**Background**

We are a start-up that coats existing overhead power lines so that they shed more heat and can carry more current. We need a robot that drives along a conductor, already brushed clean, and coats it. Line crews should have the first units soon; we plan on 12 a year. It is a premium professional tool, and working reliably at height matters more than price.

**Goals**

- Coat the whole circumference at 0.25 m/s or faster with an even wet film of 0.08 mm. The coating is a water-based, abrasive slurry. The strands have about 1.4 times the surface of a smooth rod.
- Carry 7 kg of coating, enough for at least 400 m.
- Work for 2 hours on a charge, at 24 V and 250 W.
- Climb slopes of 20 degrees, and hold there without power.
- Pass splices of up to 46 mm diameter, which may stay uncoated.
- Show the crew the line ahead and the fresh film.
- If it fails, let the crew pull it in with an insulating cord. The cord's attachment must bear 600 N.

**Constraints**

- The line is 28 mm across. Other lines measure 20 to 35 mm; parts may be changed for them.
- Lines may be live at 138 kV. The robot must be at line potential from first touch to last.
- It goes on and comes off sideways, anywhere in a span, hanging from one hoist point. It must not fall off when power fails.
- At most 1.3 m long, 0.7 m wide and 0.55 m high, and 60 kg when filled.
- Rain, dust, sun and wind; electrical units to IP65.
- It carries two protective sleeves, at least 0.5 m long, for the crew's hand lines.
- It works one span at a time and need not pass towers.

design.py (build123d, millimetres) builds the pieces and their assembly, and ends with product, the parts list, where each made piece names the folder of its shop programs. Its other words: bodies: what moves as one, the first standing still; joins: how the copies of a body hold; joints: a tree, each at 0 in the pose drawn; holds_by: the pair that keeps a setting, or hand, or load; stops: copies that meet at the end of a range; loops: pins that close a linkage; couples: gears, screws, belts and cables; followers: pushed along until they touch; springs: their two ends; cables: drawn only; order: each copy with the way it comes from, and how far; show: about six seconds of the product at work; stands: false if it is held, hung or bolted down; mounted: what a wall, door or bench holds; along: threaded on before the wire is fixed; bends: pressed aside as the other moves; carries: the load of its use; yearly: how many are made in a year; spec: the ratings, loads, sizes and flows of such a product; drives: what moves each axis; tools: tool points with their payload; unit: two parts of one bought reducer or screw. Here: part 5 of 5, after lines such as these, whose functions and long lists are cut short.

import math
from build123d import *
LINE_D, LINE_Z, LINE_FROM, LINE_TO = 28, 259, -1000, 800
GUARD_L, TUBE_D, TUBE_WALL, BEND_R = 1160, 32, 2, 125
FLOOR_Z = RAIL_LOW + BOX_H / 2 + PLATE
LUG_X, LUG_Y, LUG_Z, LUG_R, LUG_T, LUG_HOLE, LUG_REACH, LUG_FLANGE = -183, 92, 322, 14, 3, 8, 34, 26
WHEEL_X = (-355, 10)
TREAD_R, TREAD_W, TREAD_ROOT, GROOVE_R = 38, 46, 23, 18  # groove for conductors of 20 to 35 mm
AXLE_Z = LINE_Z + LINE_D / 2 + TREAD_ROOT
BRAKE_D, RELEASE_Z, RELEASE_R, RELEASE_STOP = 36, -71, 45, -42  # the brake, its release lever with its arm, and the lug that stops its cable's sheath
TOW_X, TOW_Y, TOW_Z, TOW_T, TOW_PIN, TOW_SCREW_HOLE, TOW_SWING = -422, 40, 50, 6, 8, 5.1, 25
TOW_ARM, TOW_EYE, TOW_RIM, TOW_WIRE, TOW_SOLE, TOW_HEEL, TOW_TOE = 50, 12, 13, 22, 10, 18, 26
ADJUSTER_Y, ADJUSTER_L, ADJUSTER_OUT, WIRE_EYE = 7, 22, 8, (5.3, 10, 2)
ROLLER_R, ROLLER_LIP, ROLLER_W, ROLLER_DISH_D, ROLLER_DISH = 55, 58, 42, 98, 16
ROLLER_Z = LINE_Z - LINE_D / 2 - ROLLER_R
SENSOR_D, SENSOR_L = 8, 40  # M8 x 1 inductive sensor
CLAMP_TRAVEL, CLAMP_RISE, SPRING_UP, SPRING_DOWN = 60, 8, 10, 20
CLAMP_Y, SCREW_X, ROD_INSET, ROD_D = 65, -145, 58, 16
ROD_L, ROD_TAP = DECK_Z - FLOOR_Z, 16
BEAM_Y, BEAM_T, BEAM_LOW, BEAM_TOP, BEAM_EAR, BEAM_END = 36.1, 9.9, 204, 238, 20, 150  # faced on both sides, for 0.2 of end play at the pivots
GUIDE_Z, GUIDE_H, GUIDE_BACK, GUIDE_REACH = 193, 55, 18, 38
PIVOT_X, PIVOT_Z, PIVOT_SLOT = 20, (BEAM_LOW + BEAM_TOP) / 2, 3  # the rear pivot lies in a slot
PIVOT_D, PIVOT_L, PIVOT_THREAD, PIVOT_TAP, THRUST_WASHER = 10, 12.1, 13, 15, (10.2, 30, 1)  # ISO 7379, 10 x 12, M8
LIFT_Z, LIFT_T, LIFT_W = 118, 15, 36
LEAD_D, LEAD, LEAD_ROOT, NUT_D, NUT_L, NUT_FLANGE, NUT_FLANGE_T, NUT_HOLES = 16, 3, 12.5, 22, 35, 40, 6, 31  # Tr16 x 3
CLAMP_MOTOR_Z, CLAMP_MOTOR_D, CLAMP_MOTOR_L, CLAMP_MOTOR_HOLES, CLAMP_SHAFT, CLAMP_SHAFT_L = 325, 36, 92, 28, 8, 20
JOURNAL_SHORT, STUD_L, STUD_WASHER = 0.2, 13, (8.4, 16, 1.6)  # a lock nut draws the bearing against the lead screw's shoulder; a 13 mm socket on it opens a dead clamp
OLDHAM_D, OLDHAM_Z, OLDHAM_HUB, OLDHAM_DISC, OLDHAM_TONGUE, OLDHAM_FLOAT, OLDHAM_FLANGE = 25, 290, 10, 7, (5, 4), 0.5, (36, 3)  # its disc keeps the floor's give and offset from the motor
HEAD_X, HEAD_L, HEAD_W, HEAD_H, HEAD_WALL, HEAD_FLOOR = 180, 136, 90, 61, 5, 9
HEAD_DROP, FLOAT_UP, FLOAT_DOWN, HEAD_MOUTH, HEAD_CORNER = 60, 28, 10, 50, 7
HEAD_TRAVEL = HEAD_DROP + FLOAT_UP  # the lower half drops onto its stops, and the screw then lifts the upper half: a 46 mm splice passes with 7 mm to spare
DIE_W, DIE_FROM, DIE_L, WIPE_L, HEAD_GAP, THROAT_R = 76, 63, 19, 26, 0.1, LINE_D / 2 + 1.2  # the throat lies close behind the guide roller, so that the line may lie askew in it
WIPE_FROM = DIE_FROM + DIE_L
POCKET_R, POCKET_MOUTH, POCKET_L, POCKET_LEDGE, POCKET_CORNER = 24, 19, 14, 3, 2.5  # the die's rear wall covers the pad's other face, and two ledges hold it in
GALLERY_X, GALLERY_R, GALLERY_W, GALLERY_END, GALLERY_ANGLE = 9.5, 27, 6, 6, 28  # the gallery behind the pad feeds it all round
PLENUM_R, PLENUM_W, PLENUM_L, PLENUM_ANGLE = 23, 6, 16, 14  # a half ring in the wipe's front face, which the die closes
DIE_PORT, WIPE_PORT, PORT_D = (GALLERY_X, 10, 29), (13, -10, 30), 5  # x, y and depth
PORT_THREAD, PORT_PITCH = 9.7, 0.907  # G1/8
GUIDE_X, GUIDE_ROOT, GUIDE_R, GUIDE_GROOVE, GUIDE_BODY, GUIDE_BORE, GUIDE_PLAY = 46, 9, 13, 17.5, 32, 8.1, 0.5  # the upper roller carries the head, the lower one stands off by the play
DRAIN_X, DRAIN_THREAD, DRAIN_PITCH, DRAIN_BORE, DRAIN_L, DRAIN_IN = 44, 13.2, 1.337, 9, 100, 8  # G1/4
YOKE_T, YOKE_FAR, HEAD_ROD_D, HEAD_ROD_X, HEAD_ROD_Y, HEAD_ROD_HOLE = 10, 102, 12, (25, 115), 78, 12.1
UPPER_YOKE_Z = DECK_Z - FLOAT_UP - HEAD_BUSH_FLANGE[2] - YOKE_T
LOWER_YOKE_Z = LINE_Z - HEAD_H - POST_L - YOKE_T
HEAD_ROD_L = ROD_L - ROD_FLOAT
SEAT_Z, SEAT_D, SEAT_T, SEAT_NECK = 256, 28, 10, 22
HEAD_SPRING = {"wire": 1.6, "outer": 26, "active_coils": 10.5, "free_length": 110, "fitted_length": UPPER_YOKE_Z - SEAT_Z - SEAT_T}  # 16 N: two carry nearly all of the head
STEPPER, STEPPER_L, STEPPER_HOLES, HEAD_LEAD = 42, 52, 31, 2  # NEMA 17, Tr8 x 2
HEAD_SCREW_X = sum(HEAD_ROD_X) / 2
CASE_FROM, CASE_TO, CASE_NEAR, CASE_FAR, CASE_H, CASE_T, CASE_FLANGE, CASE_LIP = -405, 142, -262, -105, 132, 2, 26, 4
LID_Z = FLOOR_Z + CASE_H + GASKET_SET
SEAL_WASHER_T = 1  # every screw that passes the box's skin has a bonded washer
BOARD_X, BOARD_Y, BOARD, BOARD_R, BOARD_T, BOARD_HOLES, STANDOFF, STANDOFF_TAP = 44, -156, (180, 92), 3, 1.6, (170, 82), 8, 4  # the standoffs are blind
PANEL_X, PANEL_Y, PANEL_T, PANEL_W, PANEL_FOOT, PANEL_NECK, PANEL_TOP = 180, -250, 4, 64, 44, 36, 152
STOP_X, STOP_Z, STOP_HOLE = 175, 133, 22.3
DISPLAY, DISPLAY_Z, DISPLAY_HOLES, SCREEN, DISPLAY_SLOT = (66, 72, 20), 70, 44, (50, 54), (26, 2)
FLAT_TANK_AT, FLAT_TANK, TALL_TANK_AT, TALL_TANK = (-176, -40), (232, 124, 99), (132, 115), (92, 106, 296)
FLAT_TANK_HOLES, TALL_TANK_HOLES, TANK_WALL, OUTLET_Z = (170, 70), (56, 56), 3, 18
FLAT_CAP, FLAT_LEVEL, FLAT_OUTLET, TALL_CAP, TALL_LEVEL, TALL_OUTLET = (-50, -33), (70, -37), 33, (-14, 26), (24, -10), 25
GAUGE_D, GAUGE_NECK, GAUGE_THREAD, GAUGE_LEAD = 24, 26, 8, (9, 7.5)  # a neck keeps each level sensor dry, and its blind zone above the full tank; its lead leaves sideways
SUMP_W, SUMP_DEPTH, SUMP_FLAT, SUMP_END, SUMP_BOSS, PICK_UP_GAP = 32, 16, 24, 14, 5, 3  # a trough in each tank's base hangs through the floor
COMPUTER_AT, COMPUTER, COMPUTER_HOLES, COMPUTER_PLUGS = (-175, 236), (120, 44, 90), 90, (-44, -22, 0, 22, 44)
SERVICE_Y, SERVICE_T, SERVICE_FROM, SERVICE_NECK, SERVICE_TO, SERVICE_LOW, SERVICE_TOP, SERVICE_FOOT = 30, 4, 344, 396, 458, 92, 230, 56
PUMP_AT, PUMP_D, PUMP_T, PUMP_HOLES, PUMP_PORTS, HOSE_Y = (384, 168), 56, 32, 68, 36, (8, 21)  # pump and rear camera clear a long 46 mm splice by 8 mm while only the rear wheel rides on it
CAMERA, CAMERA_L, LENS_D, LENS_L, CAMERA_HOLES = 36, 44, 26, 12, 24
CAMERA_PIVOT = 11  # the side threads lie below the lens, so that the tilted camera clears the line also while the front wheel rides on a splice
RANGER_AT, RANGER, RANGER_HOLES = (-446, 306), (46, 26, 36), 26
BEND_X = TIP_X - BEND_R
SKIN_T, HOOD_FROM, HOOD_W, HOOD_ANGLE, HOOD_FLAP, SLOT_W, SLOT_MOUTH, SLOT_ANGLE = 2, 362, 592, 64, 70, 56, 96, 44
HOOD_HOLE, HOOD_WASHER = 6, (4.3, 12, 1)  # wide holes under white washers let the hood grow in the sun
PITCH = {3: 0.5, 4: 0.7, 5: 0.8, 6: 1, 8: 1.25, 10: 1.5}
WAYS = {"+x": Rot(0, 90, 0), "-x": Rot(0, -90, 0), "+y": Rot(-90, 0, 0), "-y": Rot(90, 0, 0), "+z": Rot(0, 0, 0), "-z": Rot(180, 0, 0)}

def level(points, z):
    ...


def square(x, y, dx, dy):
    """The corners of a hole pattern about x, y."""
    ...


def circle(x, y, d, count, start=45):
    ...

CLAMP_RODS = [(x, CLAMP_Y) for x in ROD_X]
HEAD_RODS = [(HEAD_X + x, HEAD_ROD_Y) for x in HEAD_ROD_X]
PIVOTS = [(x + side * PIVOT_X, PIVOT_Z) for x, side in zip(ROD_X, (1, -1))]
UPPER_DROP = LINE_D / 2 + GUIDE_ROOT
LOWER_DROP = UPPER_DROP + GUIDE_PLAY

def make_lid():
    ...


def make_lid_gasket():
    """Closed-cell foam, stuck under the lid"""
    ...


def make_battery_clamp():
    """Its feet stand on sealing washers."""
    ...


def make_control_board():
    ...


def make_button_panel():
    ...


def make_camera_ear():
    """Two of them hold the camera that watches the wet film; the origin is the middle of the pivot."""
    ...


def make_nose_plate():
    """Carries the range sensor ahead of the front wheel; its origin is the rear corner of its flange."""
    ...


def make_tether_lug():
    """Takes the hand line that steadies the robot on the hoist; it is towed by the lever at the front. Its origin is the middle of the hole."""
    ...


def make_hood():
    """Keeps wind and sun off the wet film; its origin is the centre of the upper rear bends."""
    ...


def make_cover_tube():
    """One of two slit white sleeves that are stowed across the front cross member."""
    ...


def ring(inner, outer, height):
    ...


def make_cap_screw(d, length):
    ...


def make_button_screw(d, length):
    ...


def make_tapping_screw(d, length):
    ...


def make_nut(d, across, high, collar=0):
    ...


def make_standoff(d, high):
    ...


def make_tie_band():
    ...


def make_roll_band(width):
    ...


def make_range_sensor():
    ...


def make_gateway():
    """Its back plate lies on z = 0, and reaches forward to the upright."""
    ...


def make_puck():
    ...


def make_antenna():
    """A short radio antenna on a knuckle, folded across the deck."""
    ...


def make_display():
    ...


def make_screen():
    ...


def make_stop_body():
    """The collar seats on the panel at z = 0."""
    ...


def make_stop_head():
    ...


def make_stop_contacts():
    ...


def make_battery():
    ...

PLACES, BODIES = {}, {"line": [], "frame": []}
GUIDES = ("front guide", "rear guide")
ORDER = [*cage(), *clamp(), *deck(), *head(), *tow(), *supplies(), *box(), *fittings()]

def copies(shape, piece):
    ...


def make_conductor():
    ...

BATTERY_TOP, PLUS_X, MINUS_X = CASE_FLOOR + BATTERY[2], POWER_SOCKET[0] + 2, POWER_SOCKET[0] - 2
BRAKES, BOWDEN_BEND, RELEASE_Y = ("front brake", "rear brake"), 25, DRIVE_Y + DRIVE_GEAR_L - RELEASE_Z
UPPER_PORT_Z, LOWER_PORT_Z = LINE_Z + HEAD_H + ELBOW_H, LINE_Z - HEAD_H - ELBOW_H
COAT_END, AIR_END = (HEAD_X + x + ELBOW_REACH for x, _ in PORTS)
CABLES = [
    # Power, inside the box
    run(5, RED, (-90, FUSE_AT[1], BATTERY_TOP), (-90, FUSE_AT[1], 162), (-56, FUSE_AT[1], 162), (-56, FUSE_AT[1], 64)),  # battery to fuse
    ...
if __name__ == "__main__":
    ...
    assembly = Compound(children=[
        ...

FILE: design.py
        *copies(make_control_board(), "Control board"),  # Control board
        *copies(make_button_screw(3, 5), "Button screw M3x5"),  # Button screw M3x5
        *copies(make_button_screw(3, 8), "Button screw M3x8"),  # Button screw M3x8
        *copies(make_battery(), "Battery"),  # Battery
        *copies(make_battery_clamp(), "Battery clamp"),  # Battery clamp
        *copies(make_standoff(4, LID_Z - BATTERY_TOP - CASE_T), "Long standoff"),  # Long standoff
        *copies(make_button_panel(), "Button panel"),  # Button panel
        *copies(make_display(), "Display"),  # Display
        *copies(make_screen(), "Screen"),  # Screen
        *copies(make_stop_body(), "Stop body"),  # Stop body
        *copies(make_stop_head(), "Stop head"),  # Stop head
        *copies(ring(22, 29, 6), "Stop nut"),  # Stop nut
        *copies(make_stop_contacts(), "Stop contacts"),  # Stop contacts
        *copies(make_lid(), "Lid"),  # Lid
        *copies(make_lid_gasket(), "Lid gasket"),  # Lid gasket
        *copies(ring(4.5, 7, SEAL_WASHER_T), "Sealing washer"),  # Sealing washer
        *copies(ring(5.7, 10, SEAL_WASHER_T), "Sealing washer M5"),  # Sealing washer M5
        *copies(make_camera_ear(), "Camera ear"),  # Camera ear
        *copies(make_cap_screw(5, 10), "Cap screw M5x10"),  # Cap screw M5x10
        *copies(make_nose_plate(), "Nose plate"),  # Nose plate
        *copies(make_range_sensor(), "Range sensor"),  # Range sensor
        *copies(make_tether_lug(), "Tether lug"),  # Tether lug
        *copies(make_gateway(), "Gateway"),  # Gateway
        *copies(make_puck(), "Round antenna"),  # Round antenna
        *copies(make_antenna(), "Radio antenna"),  # Radio antenna
        *copies(make_nut(10, 16, 5), "Thin nut M10"),  # Thin nut M10
        *copies(make_hood(), "Hood"),  # Hood
        *copies(ring(*HOOD_WASHER), "Hood washer"),  # Hood washer
        *copies(make_tapping_screw(3.5, 9.5), "Tapping screw 3.5x9.5"),  # Tapping screw 3.5x9.5
        *copies(make_cover_tube(), "Cover tube"),  # Cover tube
        *copies(make_roll_band(56), "Wide band"),  # Wide band
        *copies(make_roll_band(22), "Narrow band"),  # Narrow band
        *copies(make_tie_band(), "Tie band"),  # Tie band
        *copies(make_conductor(), "Conductor"),  # Conductor
    ])


BAR, SHEET, STAINLESS, SPRING_STRIP, ACETAL = "aluminium 6061-T6", "aluminium 5052-H32", "stainless steel 304", "stainless spring steel 301", "acetal (POM)"
DRIVE_UNIT = "brushless planetary gear motor 42 mm, 24 V 100 W, 24:1, 125 rpm, 6.5 N m, with encoder, and spring brake with a self-returning release lever for a Bowden cable, IP65"
CLAMP_UNIT = "planetary gear motor 36 mm, 24 V, 110 rpm, 1.5 N m, encoder, short, IP65"
LEAD_SET = "lead screw Tr16 x 3 x 283 with machined ends and bronze flange nut"
OLDHAM_UNIT = "Oldham coupling 25 mm, 8 mm bores, one hub flanged, 4 N m, 1.5 mm of offset"
FOOT_UNIT = "deep groove ball bearing 6300-2RS, 10 x 35 x 11, stainless"
HEAD_UNIT = "lead screw stepper motor 17 x 52, IP65, 1.7 A, Tr8 x 2, 244 long with a hand knob and a 5 mm hex end, rear mounting"
PUMP_UNIT = "two-channel peristaltic pump with 24 V 20 W gear motor, IP65, 60 to 180 mL/min in all"
DISPLAY_UNIT = "panel display 2.8 inch, 5 V, IP65"
STOP_UNIT = "emergency stop button 22 mm, 30 mm head, IP65, 2 NC"


def made(folder, material, finish, **more):
    return {"folder": folder, "material": material, "finish": finish, **more}


def stainless(name):
    return {"bought": name, "material": STAINLESS, "finish": "stainless steel"}


def unit(name, material, finish, grams, threads=(), **more):
    return {"bought": name, "material": material, "finish": finish, "grams": grams, **({"threads": threads} if threads else {}), **more}


def male(d, pitch, start, end):
    return [{"male": True, "d": d, "pitch": pitch, "from": [0, 0, start], "to": [0, 0, end]}]


def female(d, way, points, depth, pitch=None):
    inward = Plane(WAYS[way]).z_dir * -depth
    return [{"male": False, "d": d, "pitch": pitch or PITCH[d], "from": list(p), "to": list(Vector(*p) + inward)} for p in points]


def tank_threads(size, holes, gauge):
    return female(5, "-z", level(square(0, 0, *holes), 0), 10) + female(12, "+z", [(*gauge, size[2] + GAUGE_NECK)], GAUGE_THREAD, 1) + female(DRAIN_THREAD, "-z", [(0, 0, -SUMP_DEPTH - SUMP_BOSS)], SUMP_BOSS + TANK_WALL, DRAIN_PITCH)


def hinge(name, on, moves, point, axis=(0, 1, 0)):
    return {"name": name, "type": "hinge", "on": on, "moves": moves, "at": list(point), "axis": list(axis)}


def slide(name, on, moves, point, limits, axis=(0, 0, 1), **more):
    return {"name": name, "type": "slide", "on": on, "moves": moves, "at": list(point), "axis": list(axis), "range": list(limits), **more}


def pairs(kind, first, numbers, second, others):
    return [[f"{first}-{a}", f"{second}-{b}", kind] for a, b in zip(numbers, others)]


CAMERA_THREADS = female(5, "+y", [(0, CAMERA / 2, -CAMERA_PIVOT)], 8) + female(5, "-y", [(0, -CAMERA / 2, -CAMERA_PIVOT)], 8) + female(4, "-z", [(side * CAMERA_HOLES / 2, 0, -CAMERA / 2) for side in (-1, 1)], 8)
HUB_THREAD = female(5, "+y", [(0, OLDHAM_D / 2, OLDHAM_HUB - 4)], (OLDHAM_D - CLAMP_SHAFT) / 2)
HEAD_SCREW = (HEAD_X + HEAD_SCREW_X, HEAD_ROD_Y)
HOOD_END = BEND_X + BEND_R + HOOD_FLAP
RUN = 400
rolled = lambda radius: round(math.degrees(RUN / radius))

product = {
    "name": "Power line coating robot",
    "yearly": 12,
    "pieces": {
        "Far bow": made("far_bow", "aluminium 6061-T4", "aluminium"),
        "Cross member": made("cross_member", BAR, "aluminium"),
        "Near bow": made("near_bow", "aluminium 6061-T4", "aluminium"),
        "Upright": made("upright", BAR, "aluminium"),
        "Tip cap": made("tip_cap", BAR, "aluminium"),
        "Floor": made("floor", BAR, "anodised aluminium"),
        "Screw foot": made("screw_foot", BAR, "anodised aluminium"),
        "Lower wheel": made("lower_wheel", BAR, "anodised aluminium"),
        "Stub axle": made("stub_axle", STAINLESS, "stainless steel"),
        "Tie block": made("tie_block", BAR, "anodised aluminium"),
        "Beam": made("beam", BAR, "#8f969c anodised aluminium"),
        "Tie rod": made("tie_rod", STAINLESS, "stainless steel"),
        "Guide block": made("guide_block", BAR, "#8f969c anodised aluminium"),
        "Clamp spring": made("clamp_spring", STAINLESS, "stainless steel"),
        "Stiff spring": made("stiff_spring", STAINLESS, "stainless steel"),
        "Stop sleeve": made("stop_sleeve", STAINLESS, "stainless steel"),
        "Lift bar": made("lift_bar", BAR, "anodised aluminium"),
        "Sheave": made("sheave", BAR, "anodised aluminium"),

        "Tread": made("tread", "TPU", "black rubber"),
        "Near cheek": made("near_cheek", BAR, "anodised aluminium"),
        "Far cheek": made("far_cheek", BAR, "anodised aluminium"),
        "Drive axle": made("drive_axle", STAINLESS, "stainless steel"),
        "Drive coupling": made("drive_coupling", STAINLESS, "stainless steel"),
        "Motor bell": made("motor_bell", BAR, "anodised aluminium"),
        "Deck": made("deck", BAR, "anodised aluminium"),
        "Antenna shelf": made("antenna_shelf", SHEET, "anodised aluminium"),
        "End collar": made("end_collar", ACETAL, "black plastic"),
        "Clamp rod": made("clamp_rod", STAINLESS, "stainless steel"),
        "Stirrup": made("stirrup", SHEET, "anodised aluminium"),
        "Motor cap": made("motor_cap", "ASA", "white plastic"),
        "Eye socket": made("eye_socket", STAINLESS, "stainless steel"),
        "Contact post": made("contact_post", BAR, "aluminium"),
        "Contact leaf": made("contact_leaf", SPRING_STRIP, "stainless steel", flexible=True),
        "Landing leaf": made("landing_leaf", SPRING_STRIP, "stainless steel", flexible=True),
        "Die half": made("die_half", ACETAL, "white plastic"),
        "Wipe half": made("wipe_half", ACETAL, "white plastic"),
        "Upper half": made("upper_half", BAR, "anodised aluminium"),
        "Die seal": made("die_seal", "foam", "black foam"),
        "Guide roller": made("guide_roller", ACETAL, "black plastic"),
        "Lower half": made("lower_half", BAR, "anodised aluminium"),
        "Lower yoke": made("lower_yoke", BAR, "anodised aluminium"),
        "Head post": made("head_post", BAR, "anodised aluminium"),
        "Upper yoke": made("upper_yoke", BAR, "anodised aluminium"),
        "Head leg": made("head_leg", BAR, "anodised aluminium"),
        "Head spring": made("head_spring", STAINLESS, "stainless steel"),
        "Spring seat": made("spring_seat", BAR, "anodised aluminium"),
        "Switch bracket": made("switch_bracket", SHEET, "anodised aluminium"),
        "Apron": made("apron", "ASA", "#f6f8fc plastic"),
        "Service plate": made("service_plate", SHEET, "#8f969c anodised aluminium"),
        "Cradle": made("cradle", SHEET, "anodised aluminium"),
        "Saddle": made("saddle", "rubber EPDM", "black rubber"),
        "Case": made("case", SHEET, "#17547f paint"),
        "Control board": made("control_board", "FR4", "green"),
        "Battery clamp": made("battery_clamp", SHEET, "anodised aluminium"),
        "Button panel": made("button_panel", SHEET, "anodised aluminium"),
        "Lid": made("lid", SHEET, "anodised aluminium"),
        "Lid gasket": made("lid_gasket", "foam", "black foam"),
        "Camera ear": made("camera_ear", SHEET, "#8f969c anodised aluminium"),
        "Nose plate": made("nose_plate", SHEET, "#8f969c anodised aluminium"),
        "Hood": made("hood", "ASA", "#f6f8fc plastic"),
        "Cover tube": made("cover_tube", "PVC", "#f6f8fc plastic"),
        "Pad": made("pad", "foam", "grey foam"),
        "Roller pin": made("roller_pin", STAINLESS, "stainless steel"),
        "Upper post": made("upper_post", BAR, "anodised aluminium"),
        "Foot bar": made("foot_bar", BAR, "anodised aluminium"),
        "Drip cup": made("drip_cup", "ASA", "grey plastic"),
        "Front wall": made("front_wall", SHEET, "#17547f paint"),
        "End wall": made("end_wall", SHEET, "#17547f paint"),
        "Tether lug": made("tether_lug", SHEET, "#55585e anodised aluminium"),
        "Die lip": made("die_lip", "rubber EPDM", "black rubber"),
        "Lip plate": made("lip_plate", STAINLESS, "stainless steel"),
        "Head stop": made("head_stop", ACETAL, "black plastic"),
        "Tow block": made("tow_block", BAR, "anodised aluminium"),
        "Tow lever": made("tow_lever", STAINLESS, "stainless steel"),
        "Inner ring 6300": unit(FOOT_UNIT, "stainless steel 420", "stainless steel", 18),
        "Outer ring 6300": unit(FOOT_UNIT, "stainless steel 420", "stainless steel", 35),
        "Inner ring 6002": stainless("BEARING 6002"),
        "Outer ring 6002": stainless("BEARING 6002"),
        "Circlip": unit("shaft circlip DIN 471 15 x 1, groove 14.3 x 1.1", "stainless spring steel 301", "stainless steel", 1, flexible=True),
        "Proximity sensor": unit("inductive proximity sensor M8 x 1, factor 1, 4 mm on aluminium, 24 V PNP, IP67", "stainless steel 304", "stainless steel", 14, male(8, 1, 0, SENSOR_L)),
        "Sensor nut": stainless("ISO4035 M8x1"),
        "Washer M10": stainless("ISO7089 M10"),
        "Lock nut M10": stainless("ISO7040 M10"),
        "Wrapped bush": unit("wrapped PTFE-lined bush 16 x 18 x 15", "bronze", "bronze", 6),
        "Large washer M6": unit("large washer DIN 9021 M6, A2", "stainless steel 304", "stainless steel", 3),
        "Thrust washer": unit("polymer thrust washer 10 x 30 x 1", "PA6-GF30", "dark grey plastic", 1),
        "Shoulder screw": unit("shoulder screw ISO 7379 10 x 12, M8, A2", "stainless steel 304", "stainless steel", 22, male(8, 1.25, -2.8, -PIVOT_THREAD)),
        "Lead screw": unit(LEAD_SET, "stainless steel 304", "blackened steel", 335, male(8, 1.25, JOURNAL_SHORT, -STUD_L)),
        "Lead nut": unit(LEAD_SET, "bronze", "bronze", 105),
        "Washer M8": stainless("ISO7089 M8"),
        "Lock nut M8": stainless("ISO7040 M8"),
        "Clamp coupling": unit(OLDHAM_UNIT, "aluminium", "#1f4fa0 anodised aluminium", 17, HUB_THREAD),
        "Coupling disc": unit(OLDHAM_UNIT, ACETAL, "#1f4fa0 plastic", 3),
        "Motor hub": unit(OLDHAM_UNIT, "aluminium", "#1f4fa0 anodised aluminium", 13, HUB_THREAD),
        "Large washer M5": unit("large thick washer DIN 7349 M5, A2", "stainless steel 304", "stainless steel", 2.4),
        "Wheel key": unit("parallel key DIN 6885 A 5 x 5 x 25", "stainless steel 316", "stainless steel", 5),
        "Journal key": unit("parallel key DIN 6885 A 3 x 3 x 16", "stainless steel 316", "stainless steel", 1),
        "Drive gearbox": unit(DRIVE_UNIT, "steel", "steel", 470),
        "Drive motor": unit(DRIVE_UNIT, "aluminium", "black paint", 720),
        "Brake lever": unit(DRIVE_UNIT, "stainless steel 304", "stainless steel", 22),
        "Tow pin": stainless("ISO2338 8x32"),
        "Wire eye": unit("swaged eye for 1.5 mm wire rope, M5", "stainless steel 316", "stainless steel", 1),
        "Lock nut M5": stainless("ISO7040 M5"),
        "Thin nut M6": stainless("ISO4035 M6"),
        "Cable adjuster": unit("Bowden cable adjuster M6 x 30, for 5 mm sheath", "stainless steel 304", "stainless steel", 6, male(6, 1, 0, -ADJUSTER_L)),
        "Drive shaft": unit(DRIVE_UNIT, "steel C45", "steel", 20),
        "Spacer": unit("round spacer 12 x 20 for M5", "aluminium", "aluminium", 5),
        "Tapping screw 4.2x13": stainless("TAPPING 4.2x13"),
        "Rod washer": unit("large washer DIN 440 M6, A2", "stainless steel 304", "stainless steel", 5),
        "Clamp motor": unit(CLAMP_UNIT, "steel", "dark grey paint", 370, female(3, "+z", level(circle(0, 0, CLAMP_MOTOR_HOLES, 4), 0), 7)),
        "Clamp shaft": unit(CLAMP_UNIT, "steel C45", "steel", 11),
        "Lifting eye": unit("eye bolt DIN580 M10, 230 kg, stainless A2", "stainless steel 304", "stainless steel", 95, male(10, 1.5, 0, -17)),
        "O-ring": {"bought": "ORING 12x2", "material": "rubber EPDM", "finish": "black rubber"},
        "Lock nut M6": stainless("ISO7040 M6"),
        "Dowel": stainless("ISO2338 5x12"),
        "Head sensor": unit("flush inductive proximity sensor M8 x 1, 0.6 mm on aluminium, 24 V PNP, IP67", "stainless steel 304", "stainless steel", 14, male(8, 1, 0, SENSOR_L)),
        "Drain pipe": unit("barrel nipple G1/4 x 100", "PVC", "grey plastic", 10, male(DRAIN_THREAD, DRAIN_PITCH, 0, 10)),
        "Head bush": unit("linear ball bush 12 x 21 x 57, long, oval flange, stainless, sealed at both ends", "stainless steel 420", "stainless steel", 105),
        "Head rod": unit("hardened and ground linear shaft 12 h6 x 343, stainless, one end tapped M6", "stainless steel 420", "stainless steel", 297, female(6, "+z", [(0, 0, HEAD_ROD_L)], ROD_TAP)),
        "Elbow": unit("low banjo elbow G1/8 with a barb for hose of 4 mm bore", "stainless steel 316", "stainless steel", 20, male(PORT_THREAD, PORT_PITCH, 0, -6)),
        "Head motor": unit(HEAD_UNIT, "laminated steel", "black paint", 400, female(3, "-z", level(square(0, 0, STEPPER_HOLES, STEPPER_HOLES), -STEPPER_L), 8)),
        "Head screw": unit(HEAD_UNIT, "stainless steel 304", "stainless steel", 110),
        "Head nut": unit(HEAD_UNIT, "brass", "brass", 14),
        "Flat tank": unit("flat polyethylene tank 2.5 L with sump, pick-up tube, vented cap and M5 inserts", "HDPE", "#1288b0 plastic", 425, tank_threads(FLAT_TANK, FLAT_TANK_HOLES, FLAT_LEVEL)),
        "Level sensor": unit("ultrasonic level sensor M12 x 1, 20 to 400 mm, 24 V, IP67, with a side lead", "stainless steel 316", "stainless steel", 20, male(12, 1, 0, -10)),
        "Tall tank": unit("upright polyethylene tank 2.5 L with sump, pick-up tube, vented cap and M5 inserts", "HDPE", "#1288b0 plastic", 430, tank_threads(TALL_TANK, TALL_TANK_HOLES, TALL_LEVEL)),
        "Drain plug": unit("screw plug G1/4 with a sealing lip", "PP", "black plastic", 2, male(DRAIN_THREAD, DRAIN_PITCH, 0, -SUMP_BOSS - TANK_WALL)),
        "Compressor": unit("oil-free piston compressor 24 V 60 W, 30 L/min at 0.5 bar, IP65, with inlet filter, pressure switch and rubber mounts", "aluminium", "dark grey paint", 1400),
        "Pump": unit(PUMP_UNIT, "aluminium", "aluminium", 560, female(4, "-z", level(circle(0, 0, PUMP_HOLES, 2, 0), 0), 8)),
        "Pump rotor": unit(PUMP_UNIT, "stainless steel 304", "stainless steel", 60),
        "Coating valve": unit("two-tube solenoid pinch valve 24 V 6 W, normally closed, IP65", "aluminium", "#3f6fb5 paint", 130, female(4, "-z", [(0, -8, 0), (0, 8, 0)], 5)),
        "Flow meter": unit("two-channel clamp-on flow sensor 24 V, 20 to 200 mL/min, IP67", "PBT-GF30", "black plastic", 50, female(4, "-z", [(0, -8, 0), (0, 8, 0)], 5)),
        "Camera": unit("IP67 camera 36 x 36, 12 V 2 W", "aluminium", "black paint", 110, CAMERA_THREADS),
        "Lens shade": unit("push-on lens shade, 26 to 40 mm", "aluminium", "aluminium", 10),
        "Air valve": unit("solenoid air valve 24 V 3 W with regulator, two 6 mm outlets, closed at rest, IP65", "aluminium", "aluminium", 170, female(4, "-z", [(0, -20, 0), (0, 20, 0)], 8)),
        "Air bottle": unit("aluminium air receiver 2 L, 10 bar, with check and relief valve", "aluminium", "black paint", 820),
        "Bottle strap": unit("hook-and-loop webbing strap 50 mm", "fabric", "#0a78c0 fabric", 35),
        "Standoff": unit("self-clinching standoff M3 x 10, blind, stainless", STAINLESS, "stainless steel", 0.9, female(3, "+z", [(0, 0, CASE_T + STANDOFF)], STANDOFF_TAP)),
        "Lid standoff": stainless("STANDOFF M4x6"),
        "Clinch nut": stainless("CLINCH M4"),
        "Bond stud": stainless("STUD M4x10"),
        "Lock nut M4": stainless("ISO10511 M4"),
        "Vent": unit("pressure-equalising vent M12 x 1.5 with an ePTFE membrane and O-ring, 25 L/h at 70 mbar, IP68", "PA6", "black plastic", 3, male(12, 1.5, 0, -10)),
        "Vent nut": unit("lock nut M12 x 1.5", "PA6", "black plastic", 1, female(12, "-z", [(0, 0, 0)], 3, 1.5)),
        "Gland": unit("EMC cable gland M16 x 1.5, black-plated brass, cable 5 to 9 mm, IP68", "brass", "black paint", 28, male(16, 1.5, 0, -8)),
        "Gland nut": unit("EMC gland lock nut M16 x 1.5 with cutting teeth", "brass", "nickel", 5, female(16, "-z", [(0, 0, 0)], 4, 1.5)),
        "Contactor": unit("DC contactor 24 V 50 A", "PBT-GF30", "black plastic", 150, female(4, "-z", [(0, -12, 0), (0, 12, 0)], 8)),
        "Fuse": unit("fuse holder with 30 A fuse", "PA6", "black plastic", 40, female(4, "-z", [(0, -12, 0), (0, 12, 0)], 8)),
        "Charge fuse": unit("fuse holder with 15 A fuse", "PA6", "black plastic", 40, female(4, "-z", [(0, -12, 0), (0, 12, 0)], 8)),
        "Charge socket": unit("M12 T-coded panel socket 63 V 12 A, M16 x 1.5, with screw cap, IP67", "brass", "black plastic", 28, male(16, 1.5, 0, -15)),
        "Isolator": unit("battery isolator switch 48 V 50 A, IP65", "PA6", "black plastic", 70, male(22, 1.5, 0, 12)),
        "Isolator seal": unit("flat panel gasket 22 x 41 x 1", "rubber EPDM", "black rubber", 1),
        "Isolator knob": unit("front ring and knob for a battery isolator", "PA6", "grey plastic", 25, female(22, "-z", [(0, 0, 0)], 13, 1.5)),
        "Entry plate": unit("half of a split EMC cable entry plate, metallised, 15 sealed ways with strain relief that clamp the screens, IP65", "PA6", "black plastic", 26),
        "Servo drive": unit("brushless servo drive 24 V 10 A, 20 A peak, CAN, with brake output", "aluminium", "black paint", 210, female(4, "-z", [(0, -25, 0), (0, 25, 0)], 8)),
        "Computer": unit("fanless vision computer 12 V 15 W, IP67, with M12 sockets", "aluminium", "dark grey paint", 480, female(4, "-z", [(side * COMPUTER_HOLES / 2, 0, 0) for side in (-1, 1)], 8)),
        "Battery": unit("LiFePO4 battery pack 25.6 V 24 Ah with plug-in leads, and its own protection board and thermistor inside", "ABS", "dark grey plastic", 5400),
        "Long standoff": stainless("STANDOFF M4x22"),
        "Display": unit(DISPLAY_UNIT, "PC", "white plastic", 90, female(3, "-z", [(0, -DISPLAY_HOLES / 2, 0), (0, DISPLAY_HOLES / 2, 0)], 8)),
        "Screen": unit(DISPLAY_UNIT, "glass", "#23282e plastic", 10),
        "Stop body": unit(STOP_UNIT, "PA6", "grey plastic", 14, male(22, 1.5, -0.5, -13)),
        "Stop head": unit(STOP_UNIT, "PA6", "red plastic", 9),
        "Stop nut": unit(STOP_UNIT, "PA6", "grey plastic", 4, female(22, "-z", [(0, 0, 0)], 6, 1.5)),
        "Stop contacts": unit(STOP_UNIT, "PA6", "grey plastic", 28),
        "Sealing washer": unit("bonded washer M4, 4.5 x 7 x 1, stainless with an EPDM lip", "stainless steel 316", "stainless steel", 0.2),
        "Sealing washer M5": unit("bonded washer M5, 5.7 x 10 x 1, stainless with an EPDM lip", "stainless steel 316", "stainless steel", 0.4),
        "Range sensor": unit("laser range sensor 12 V, IP67", "aluminium", "black paint", 60, female(4, "-z", [(-RANGER_HOLES / 2, 0, 0), (RANGER_HOLES / 2, 0, 0)], 8)),
        "Gateway": unit("LTE and wireless LAN gateway 12 V 5 W, IP67", "aluminium", "light grey paint", 210),
        "Round antenna": unit("satellite navigation puck antenna 58 mm, M10 stud", "ASA", "light grey plastic", 45, male(10, 1.5, 0, -10)),
        "Radio antenna": unit("folding stub antenna, M10 stud", "stainless steel 304", "stainless steel", 50, male(10, 1.5, 0, -14)),
        "Thin nut M10": stainless("ISO4035 M10"),
        "Hood washer": unit("large washer DIN 9021 M4, white polyamide", "PA6", "#f6f8fc plastic", 0.1),
        "Tapping screw 3.5x9.5": {**stainless("TAPPING 3.5x9.5"), "finish": "#f6f8fc paint"},
        "Wide band": unit("hook-and-loop strap 56 mm", "fabric", "#7b8094 fabric", 8),
        "Narrow band": unit("hook-and-loop strap 22 mm, short", "fabric", "black fabric", 3),
        "Tie band": unit("hook-and-loop strap 22 mm, long", "fabric", "black fabric", 6),
        "Conductor": {"bought": "length of ACSR overhead conductor 28 mm, strung at both ends", "material": "aluminium", "finish": "#6f6f78 paint"},
        "Button screw M5x8": stainless("ISO7380 M5x8"),
        "Set screw M5x6": stainless("ISO4026 M5x6"),
        "Set screw M5x10": stainless("ISO4026 M5x10"),
        "Cap screw M6x100": stainless("ISO4762 M6x100"),
        "Cap screw M4x16": stainless("ISO4762 M4x16"),
        "Button screw M5x10": stainless("ISO7380 M5x10"),
        "Cap screw M4x12": stainless("ISO4762 M4x12"),
        "Set screw M4x5": stainless("ISO4026 M4x5"),
        "Cap screw M4x55": stainless("ISO4762 M4x55"),
        "Countersunk screw M6x20": stainless("ISO10642 M6x20"),
        "Button screw M5x30": stainless("ISO7380 M5x30"),
        "Button screw M6x16": stainless("ISO7380 M6x16"),
        "Cap screw M3x8": stainless("ISO4762 M3x8"),
        "Button screw M4x8": stainless("ISO7380 M4x8"),
        "Button screw M4x10": stainless("ISO7380 M4x10"),
        "Cap screw M4x20": stainless("ISO4762 M4x20"),
        "Cap screw M4x50": stainless("ISO4762 M4x50"),
        "Cap screw M5x20": stainless("ISO4762 M5x20"),
        "Button screw M3x5": stainless("ISO7380 M3x5"),
        "Cap screw M5x80": stainless("ISO4762 M5x80"),
        "Button screw M4x14": stainless("ISO7380 M4x14"),
        "Countersunk screw M3x16": stainless("ISO10642 M3x16"),
        "Cap screw M3x12": stainless("ISO4762 M3x12"),
        "Button screw M4x6": stainless("ISO7380 M4x6"),
        "Button screw M5x14": stainless("ISO7380 M5x14"),
        "Button screw M4x12": stainless("ISO7380 M4x12"),
        "Button screw M3x8": stainless("ISO7380 M3x8"),
        "Cap screw M5x10": stainless("ISO4762 M5x10"),
        "Cap screw M5x16": stainless("ISO4762 M5x16"),
        "Cap screw M4x10": stainless("ISO4762 M4x10"),
        "Countersunk screw M5x35": stainless("ISO10642 M5x35"),
    },
    "bodies": BODIES,
    "joins": [
        # The cage is TIG welded in a jig
        ["Far bow-1", "Far bow-2", "weld"],
        *pairs("weld", "Cross member", range(1, 7), "Far bow", (1, 1, 1, 2, 2, 2)),
        *pairs("weld", "Cross member", range(1, 7), "Near bow", (1, 1, 1, 2, 2, 2)),
        *pairs("weld", "Upright", (1, 2, 3, 1, 2, 3), "Far bow", (1, 1, 1, 2, 2, 2)),
        *pairs("weld", "Tip cap", range(1, 5), "Near bow", (1, 1, 2, 2)),
        ["Front wall-1", "Case-1", "weld"],
        ["End wall-1", "Case-1", "weld"],
        ["Eye socket-1", "Deck-1", "press"],
        # Inner rings sit on k5 seats, and wrapped bushes, dowels and clinch fasteners come oversize; all are drawn at their nominal size
        ["Outer ring 6300-1", "Screw foot-1", "press"],
        ["Inner ring 6300-1", "Lead screw-1", "press"],
        *pairs("press", "Outer ring 6002", range(1, 5), "Lower wheel", (1, 1, 2, 2)),
        *pairs("press", "Outer ring 6002", (5, 7), "Near cheek", (1, 2)),
        *pairs("press", "Outer ring 6002", (6, 8), "Far cheek", (1, 2)),
        *pairs("press", "Inner ring 6002", range(1, 5), "Stub axle", (1, 1, 2, 2)),
        *pairs("press", "Inner ring 6002", range(5, 9), "Drive axle", (1, 1, 2, 2)),
        *pairs("snap", "Circlip", (1, 2), "Stub axle", (1, 2)),
        *pairs("snap", "Circlip", range(3, 7), "Drive axle", (1, 1, 2, 2)),
        *pairs("overmould", "Tread", (1, 2), "Sheave", (1, 2)),
        *pairs("press", "Wrapped bush", range(1, 5), "Guide block", (1, 1, 2, 2)),
        *pairs("press", "Wrapped bush", (5, 6), "Lift bar", (1, 1)),
        *pairs("press", "End collar", (1, 2), "Clamp rod", (1, 2)),
        *pairs("press", "Head stop", (1, 2), "Head rod", (1, 2)),
        ["Tow pin-1", "Tow block-1", "press"],
        ["Lens shade-1", "Camera-1", "press"],
        *pairs("press", "Dowel", (1, 2), "Lower half", (1, 1)),
        ["Screen-1", "Display-1", "glue"],
        *pairs("press", "Standoff", range(1, 7), "Case", [1] * 6),
        *pairs("press", "Lid standoff", (1, 2), "Front wall", (1, 1)),
        *pairs("press", "Lid standoff", (3, 4), "End wall", (1, 1)),
        *pairs("press", "Long standoff", (1, 2), "Battery clamp", (1, 1)),
        *pairs("press", "Clinch nut", range(1, 5), "Case", [1] * 4),
        *pairs("press", "Clinch nut", (5, 6), "Button panel", (1, 1)),
        *pairs("press", "Bond stud", (1, 2, 3), "Case", [1] * 3),
        ["Bond stud-4", "Lid-1", "press"],
        ["Lid gasket-1", "Lid-1", "glue"],
        *pairs("press", "Die seal", (1, 2), "Die half", (1, 2)),
        *pairs("glue", "Saddle", (1, 2), "Cradle", (1, 1)),
        # The straps close with hook and loop
        ["Bottle strap-1", "Cradle-1", "tie"],
        ["Bottle strap-1", "Air bottle-1", "tie"],
        *([band, f"Cover tube-{k}", "tie"] for band in ("Wide band-1", "Narrow band-1", "Narrow band-2") for k in (1, 2)),
        *([f"Tie band-{k}", other, "tie"] for k in (1, 2) for other in ("Cover tube-2", "Cross member-4")),
    ],
    "joints": [
        slide("travel", "line", "frame", (0, 0, LINE_Z), (-LINE_TO - GUARD_L / 2, HOOD_END - LINE_FROM), (-1, 0, 0), comes_out=True),  # the line goes on for a whole span, and the robot leaves it sideways
        hinge("front wheel", "frame", "front wheel", (WHEEL_X[0], 0, AXLE_Z), (0, -1, 0)),
        hinge("rear wheel", "frame", "rear wheel", (WHEEL_X[1], 0, AXLE_Z), (0, -1, 0)),
        slide("clamp", "frame", "lift", (SCREW_X, CLAMP_Y, LIFT_Z), (-CLAMP_TRAVEL, CLAMP_RISE), holds_by=["Lead screw-1", "Lead nut-1"], after={"front spring": -CLAMP_RISE}),  # locks itself; it rises above 0 on thin conductors, and on this one as far as the springs yield
        hinge("clamp screw", "frame", "clamp screw", (SCREW_X, CLAMP_Y, LIFT_Z), (0, 0, 1)),
        slide("front spring", "lift", "front guide", (*CLAMP_RODS[0], GUIDE_Z), (-SPRING_DOWN, SPRING_UP), after={"clamp": -SPRING_UP}),  # each spring holds its wheel on the line, until the clamp has backed off by 10 mm
        slide("rear spring", "lift", "rear guide", (*CLAMP_RODS[1], GUIDE_Z), (-SPRING_DOWN, SPRING_UP), after={"clamp": -SPRING_UP}),
        hinge("beam", "front guide", "beam", (PIVOTS[0][0], BEAM_Y, PIVOT_Z)),
        hinge("front lower wheel", "beam", "front lower wheel", (WHEEL_X[0], 0, ROLLER_Z)),
        hinge("rear lower wheel", "beam", "rear lower wheel", (WHEEL_X[1], 0, ROLLER_Z)),
        slide("head float", "frame", "lower half", (*HEAD_SCREW, LOWER_YOKE_Z), (-HEAD_DROP, FLOAT_UP)),  # the head rides on the line by its upper roller, until the lower half stands on its stops
        slide("head", "lower half", "upper half", (*HEAD_SCREW, UPPER_YOKE_Z), (0, HEAD_TRAVEL)),
        hinge("head screw", "upper half", "head screw", (*HEAD_SCREW, LOWER_YOKE_Z), (0, 0, 1)),
        hinge("upper guide", "upper half", "upper guide", (HEAD_X + GUIDE_X, 0, LINE_Z + UPPER_DROP)),
        hinge("lower guide", "lower half", "lower guide", (HEAD_X + GUIDE_X, 0, LINE_Z - LOWER_DROP)),
        hinge("pump", "frame", "pump rotor", (PUMP_AT[0], SERVICE_Y, PUMP_AT[1])),
        slide("stop button", "frame", "stop head", (STOP_X, PANEL_Y, STOP_Z), (0, 5), (0, 1, 0)),
        {**hinge("tow", "frame", "tow lever", (TOW_X, TOW_Y, TOW_Z), (0, -1, 0)), "range": [0, TOW_SWING], "holds_by": "hand"},  # the crew's cord swings it, and the brakes' springs draw it back
        *(hinge(name, "frame", name, (x, RELEASE_Y, AXLE_Z), (1, 0, 0)) for name, x in zip(BRAKES, WHEEL_X)),
    ],
    "loops": [{"between": ["beam", "rear guide"], "type": "slot", "at": [PIVOTS[1][0], BEAM_Y, PIVOT_Z], "axis": [0, 1, 0], "along": [1, 0, 0]}],
    "stops": [
        {"joint": "clamp", "at": -CLAMP_TRAVEL, "between": ["Lift bar-1", "End collar-1"]},
        {"joint": "head", "at": HEAD_TRAVEL, "between": ["Head bush-3", "Deck-1"]},
        {"joint": "head", "at": 0, "between": ["Lower half-1", "Upper half-1"]},
        *({"joint": joint, "at": end, "between": [f"{stop}-{k}", "Lift bar-1"]} for k, joint in ((1, "front spring"), (2, "rear spring")) for end, stop in ((SPRING_UP, "Large washer M6"), (-SPRING_DOWN, "Stop sleeve"))),
        {"joint": "head float", "at": FLOAT_UP, "between": ["Head bush-3", "Deck-1"]},
        {"joint": "head float", "at": -HEAD_DROP, "between": ["Head bush-1", "Head stop-1"]},
        *({"joint": "tow", "at": end, "between": ["Tow lever-1", "Tow block-1"]} for end in (0, TOW_SWING)),
    ],
    "couples": [
        {"follows": "travel", "drive": "front wheel", "between": ["Conductor-1", "Tread-1"], "friction": True, "ratio": math.radians(TREAD_ROOT)},  # the rear wheel drives alike, and the lower wheels and guides roll on the line
        {"follows": "clamp screw", "drive": "clamp", "ratio": -360 / LEAD, "between": ["Lead screw-1", "Lead nut-1"], "unit": True},
        {"follows": "head screw", "drive": "head", "ratio": 360 / HEAD_LEAD, "between": ["Head screw-1", "Head nut-1"], "unit": True},
        *({"follows": name, "drive": "tow", "ratio": TOW_WIRE / RELEASE_R, "cable": True} for name in BRAKES),
    ],
    "followers": [{"joint": "head float", "between": ["Guide roller-1", "Conductor-1"], "toward": -1}],
    "bends": [["Contact leaf-1", "Conductor-1"], ["Landing leaf-1", "Conductor-1"]],
    "springs": [
        *({"copy": copy, "from": ["lift", [*p, LIFT_Z + LIFT_T]], "to": [body, [*p, GUIDE_Z]]} for copy, body, p in zip(("Clamp spring-1", "Stiff spring-1"), GUIDES, CLAMP_RODS)),
        *({"copy": f"Head spring-{k + 1}", "from": ["frame", [*p, SEAT_Z + SEAT_T]], "to": ["upper half", [*p, SEAT_Z + SEAT_T + HEAD_SPRING["fitted_length"]]]} for k, p in enumerate(HEAD_RODS)),
    ],
    "drives": [
        {"joint": "front wheel", "by": ["Drive gearbox-1", "Drive shaft-1"], "rated": 6.5, "peak": 13, "speed": 750, "brake": True},
        {"joint": "rear wheel", "by": ["Drive gearbox-2", "Drive shaft-2"], "rated": 6.5, "peak": 13, "speed": 750, "brake": True},
        {"joint": "clamp", "by": ["Clamp motor-1", "Clamp shaft-1"], "rated": 900, "peak": 1400, "speed": 5.5},
        {"joint": "head", "by": ["Head motor-1", "Head screw-1"], "rated": 100, "peak": 200, "speed": 10},
        {"joint": "pump", "by": ["Pump-1", "Pump rotor-1"], "rated": 1, "peak": 2, "speed": 900},
    ],
    "tools": [
        {"on": "Flat tank-1", "at": [*FLAT_TANK_AT, FLOOR_Z + FLAT_TANK[2] / 2], "payload_kg": 3.5},
        {"on": "Tall tank-1", "at": [*TALL_TANK_AT, FLOOR_Z + TALL_TANK[2] / 2], "payload_kg": 3.5},
    ],
    "cables": CABLES,
    "order": ORDER,
    "show": [
        {"move": {"clamp": -SPRING_UP, "front spring": SPRING_UP, "head": SPRING_UP}, "seconds": 0.3, "steady": True},
        {"move": {"clamp": -CLAMP_TRAVEL, "head": HEAD_TRAVEL}, "seconds": 1},
        {"move": {"clamp": -SPRING_UP, "head": SPRING_UP}, "seconds": 1},
        {"move": {"clamp": 0, "front spring": 0, "head": 0}, "seconds": 0.3, "steady": True},
        {"move": {"front wheel": rolled(TREAD_ROOT), "rear wheel": rolled(TREAD_ROOT), "front lower wheel": rolled(ROLLER_R), "rear lower wheel": rolled(ROLLER_R),
                  "upper guide": -rolled(GUIDE_ROOT), "lower guide": rolled(GUIDE_ROOT), "pump": 1440}, "seconds": 3.4, "steady": True},
    ],
    "stands": False,
    "mounted": ["Conductor-1"],
    "carries": [{"on": ["Flat tank-1"], "newtons": 35}, {"on": ["Tall tank-1"], "newtons": 35}],
    "spec": {
        "grams": 46000,
        "volts": 24,
        "watts": 250,
        "run_hours": 2,
        "mates": [["Eye socket-1", "M10"], ["Upper half-1", "G1/8"], ["Lower half-1", "G1/8"]],
        "flows": [
            {"of": "water", "bar": 0.5, "in": [COAT_END - 4, DIE_PORT[1], LOWER_PORT_Z], "out": [HEAD_X + DIE_FROM + GALLERY_X, 0, LINE_Z - (POCKET_R + GALLERY_R) / 2], "bore": 2},  # as far as the gallery behind the pad; the coating is a water-based slurry
            {"of": "air", "bar": 2, "in": [AIR_END - 4, WIPE_PORT[1], LOWER_PORT_Z], "out": [HEAD_X + WIPE_FROM + PLENUM_W / 2, 0, LINE_Z - PLENUM_R], "bore": 3},  # as far as the plenum; the air leaves by the slit
        ],
        "loads": [
            {"on": "Lifting eye-1", "newtons": 520, "way": [0, 0, 1]},
            {"on": "Tow lever-1", "newtons": 600, "way": [-1, 0, 0], "at": [TOW_X, TOW_Y, TOW_Z + TOW_ARM]},  # twice the pull up a slope of 20 degrees, and more than skids both treads
            {"on": "Tether lug-1", "newtons": 50, "way": [-1, 0, 0], "at": [LUG_X, LUG_Y, LUG_Z]},
        ],
    },
}
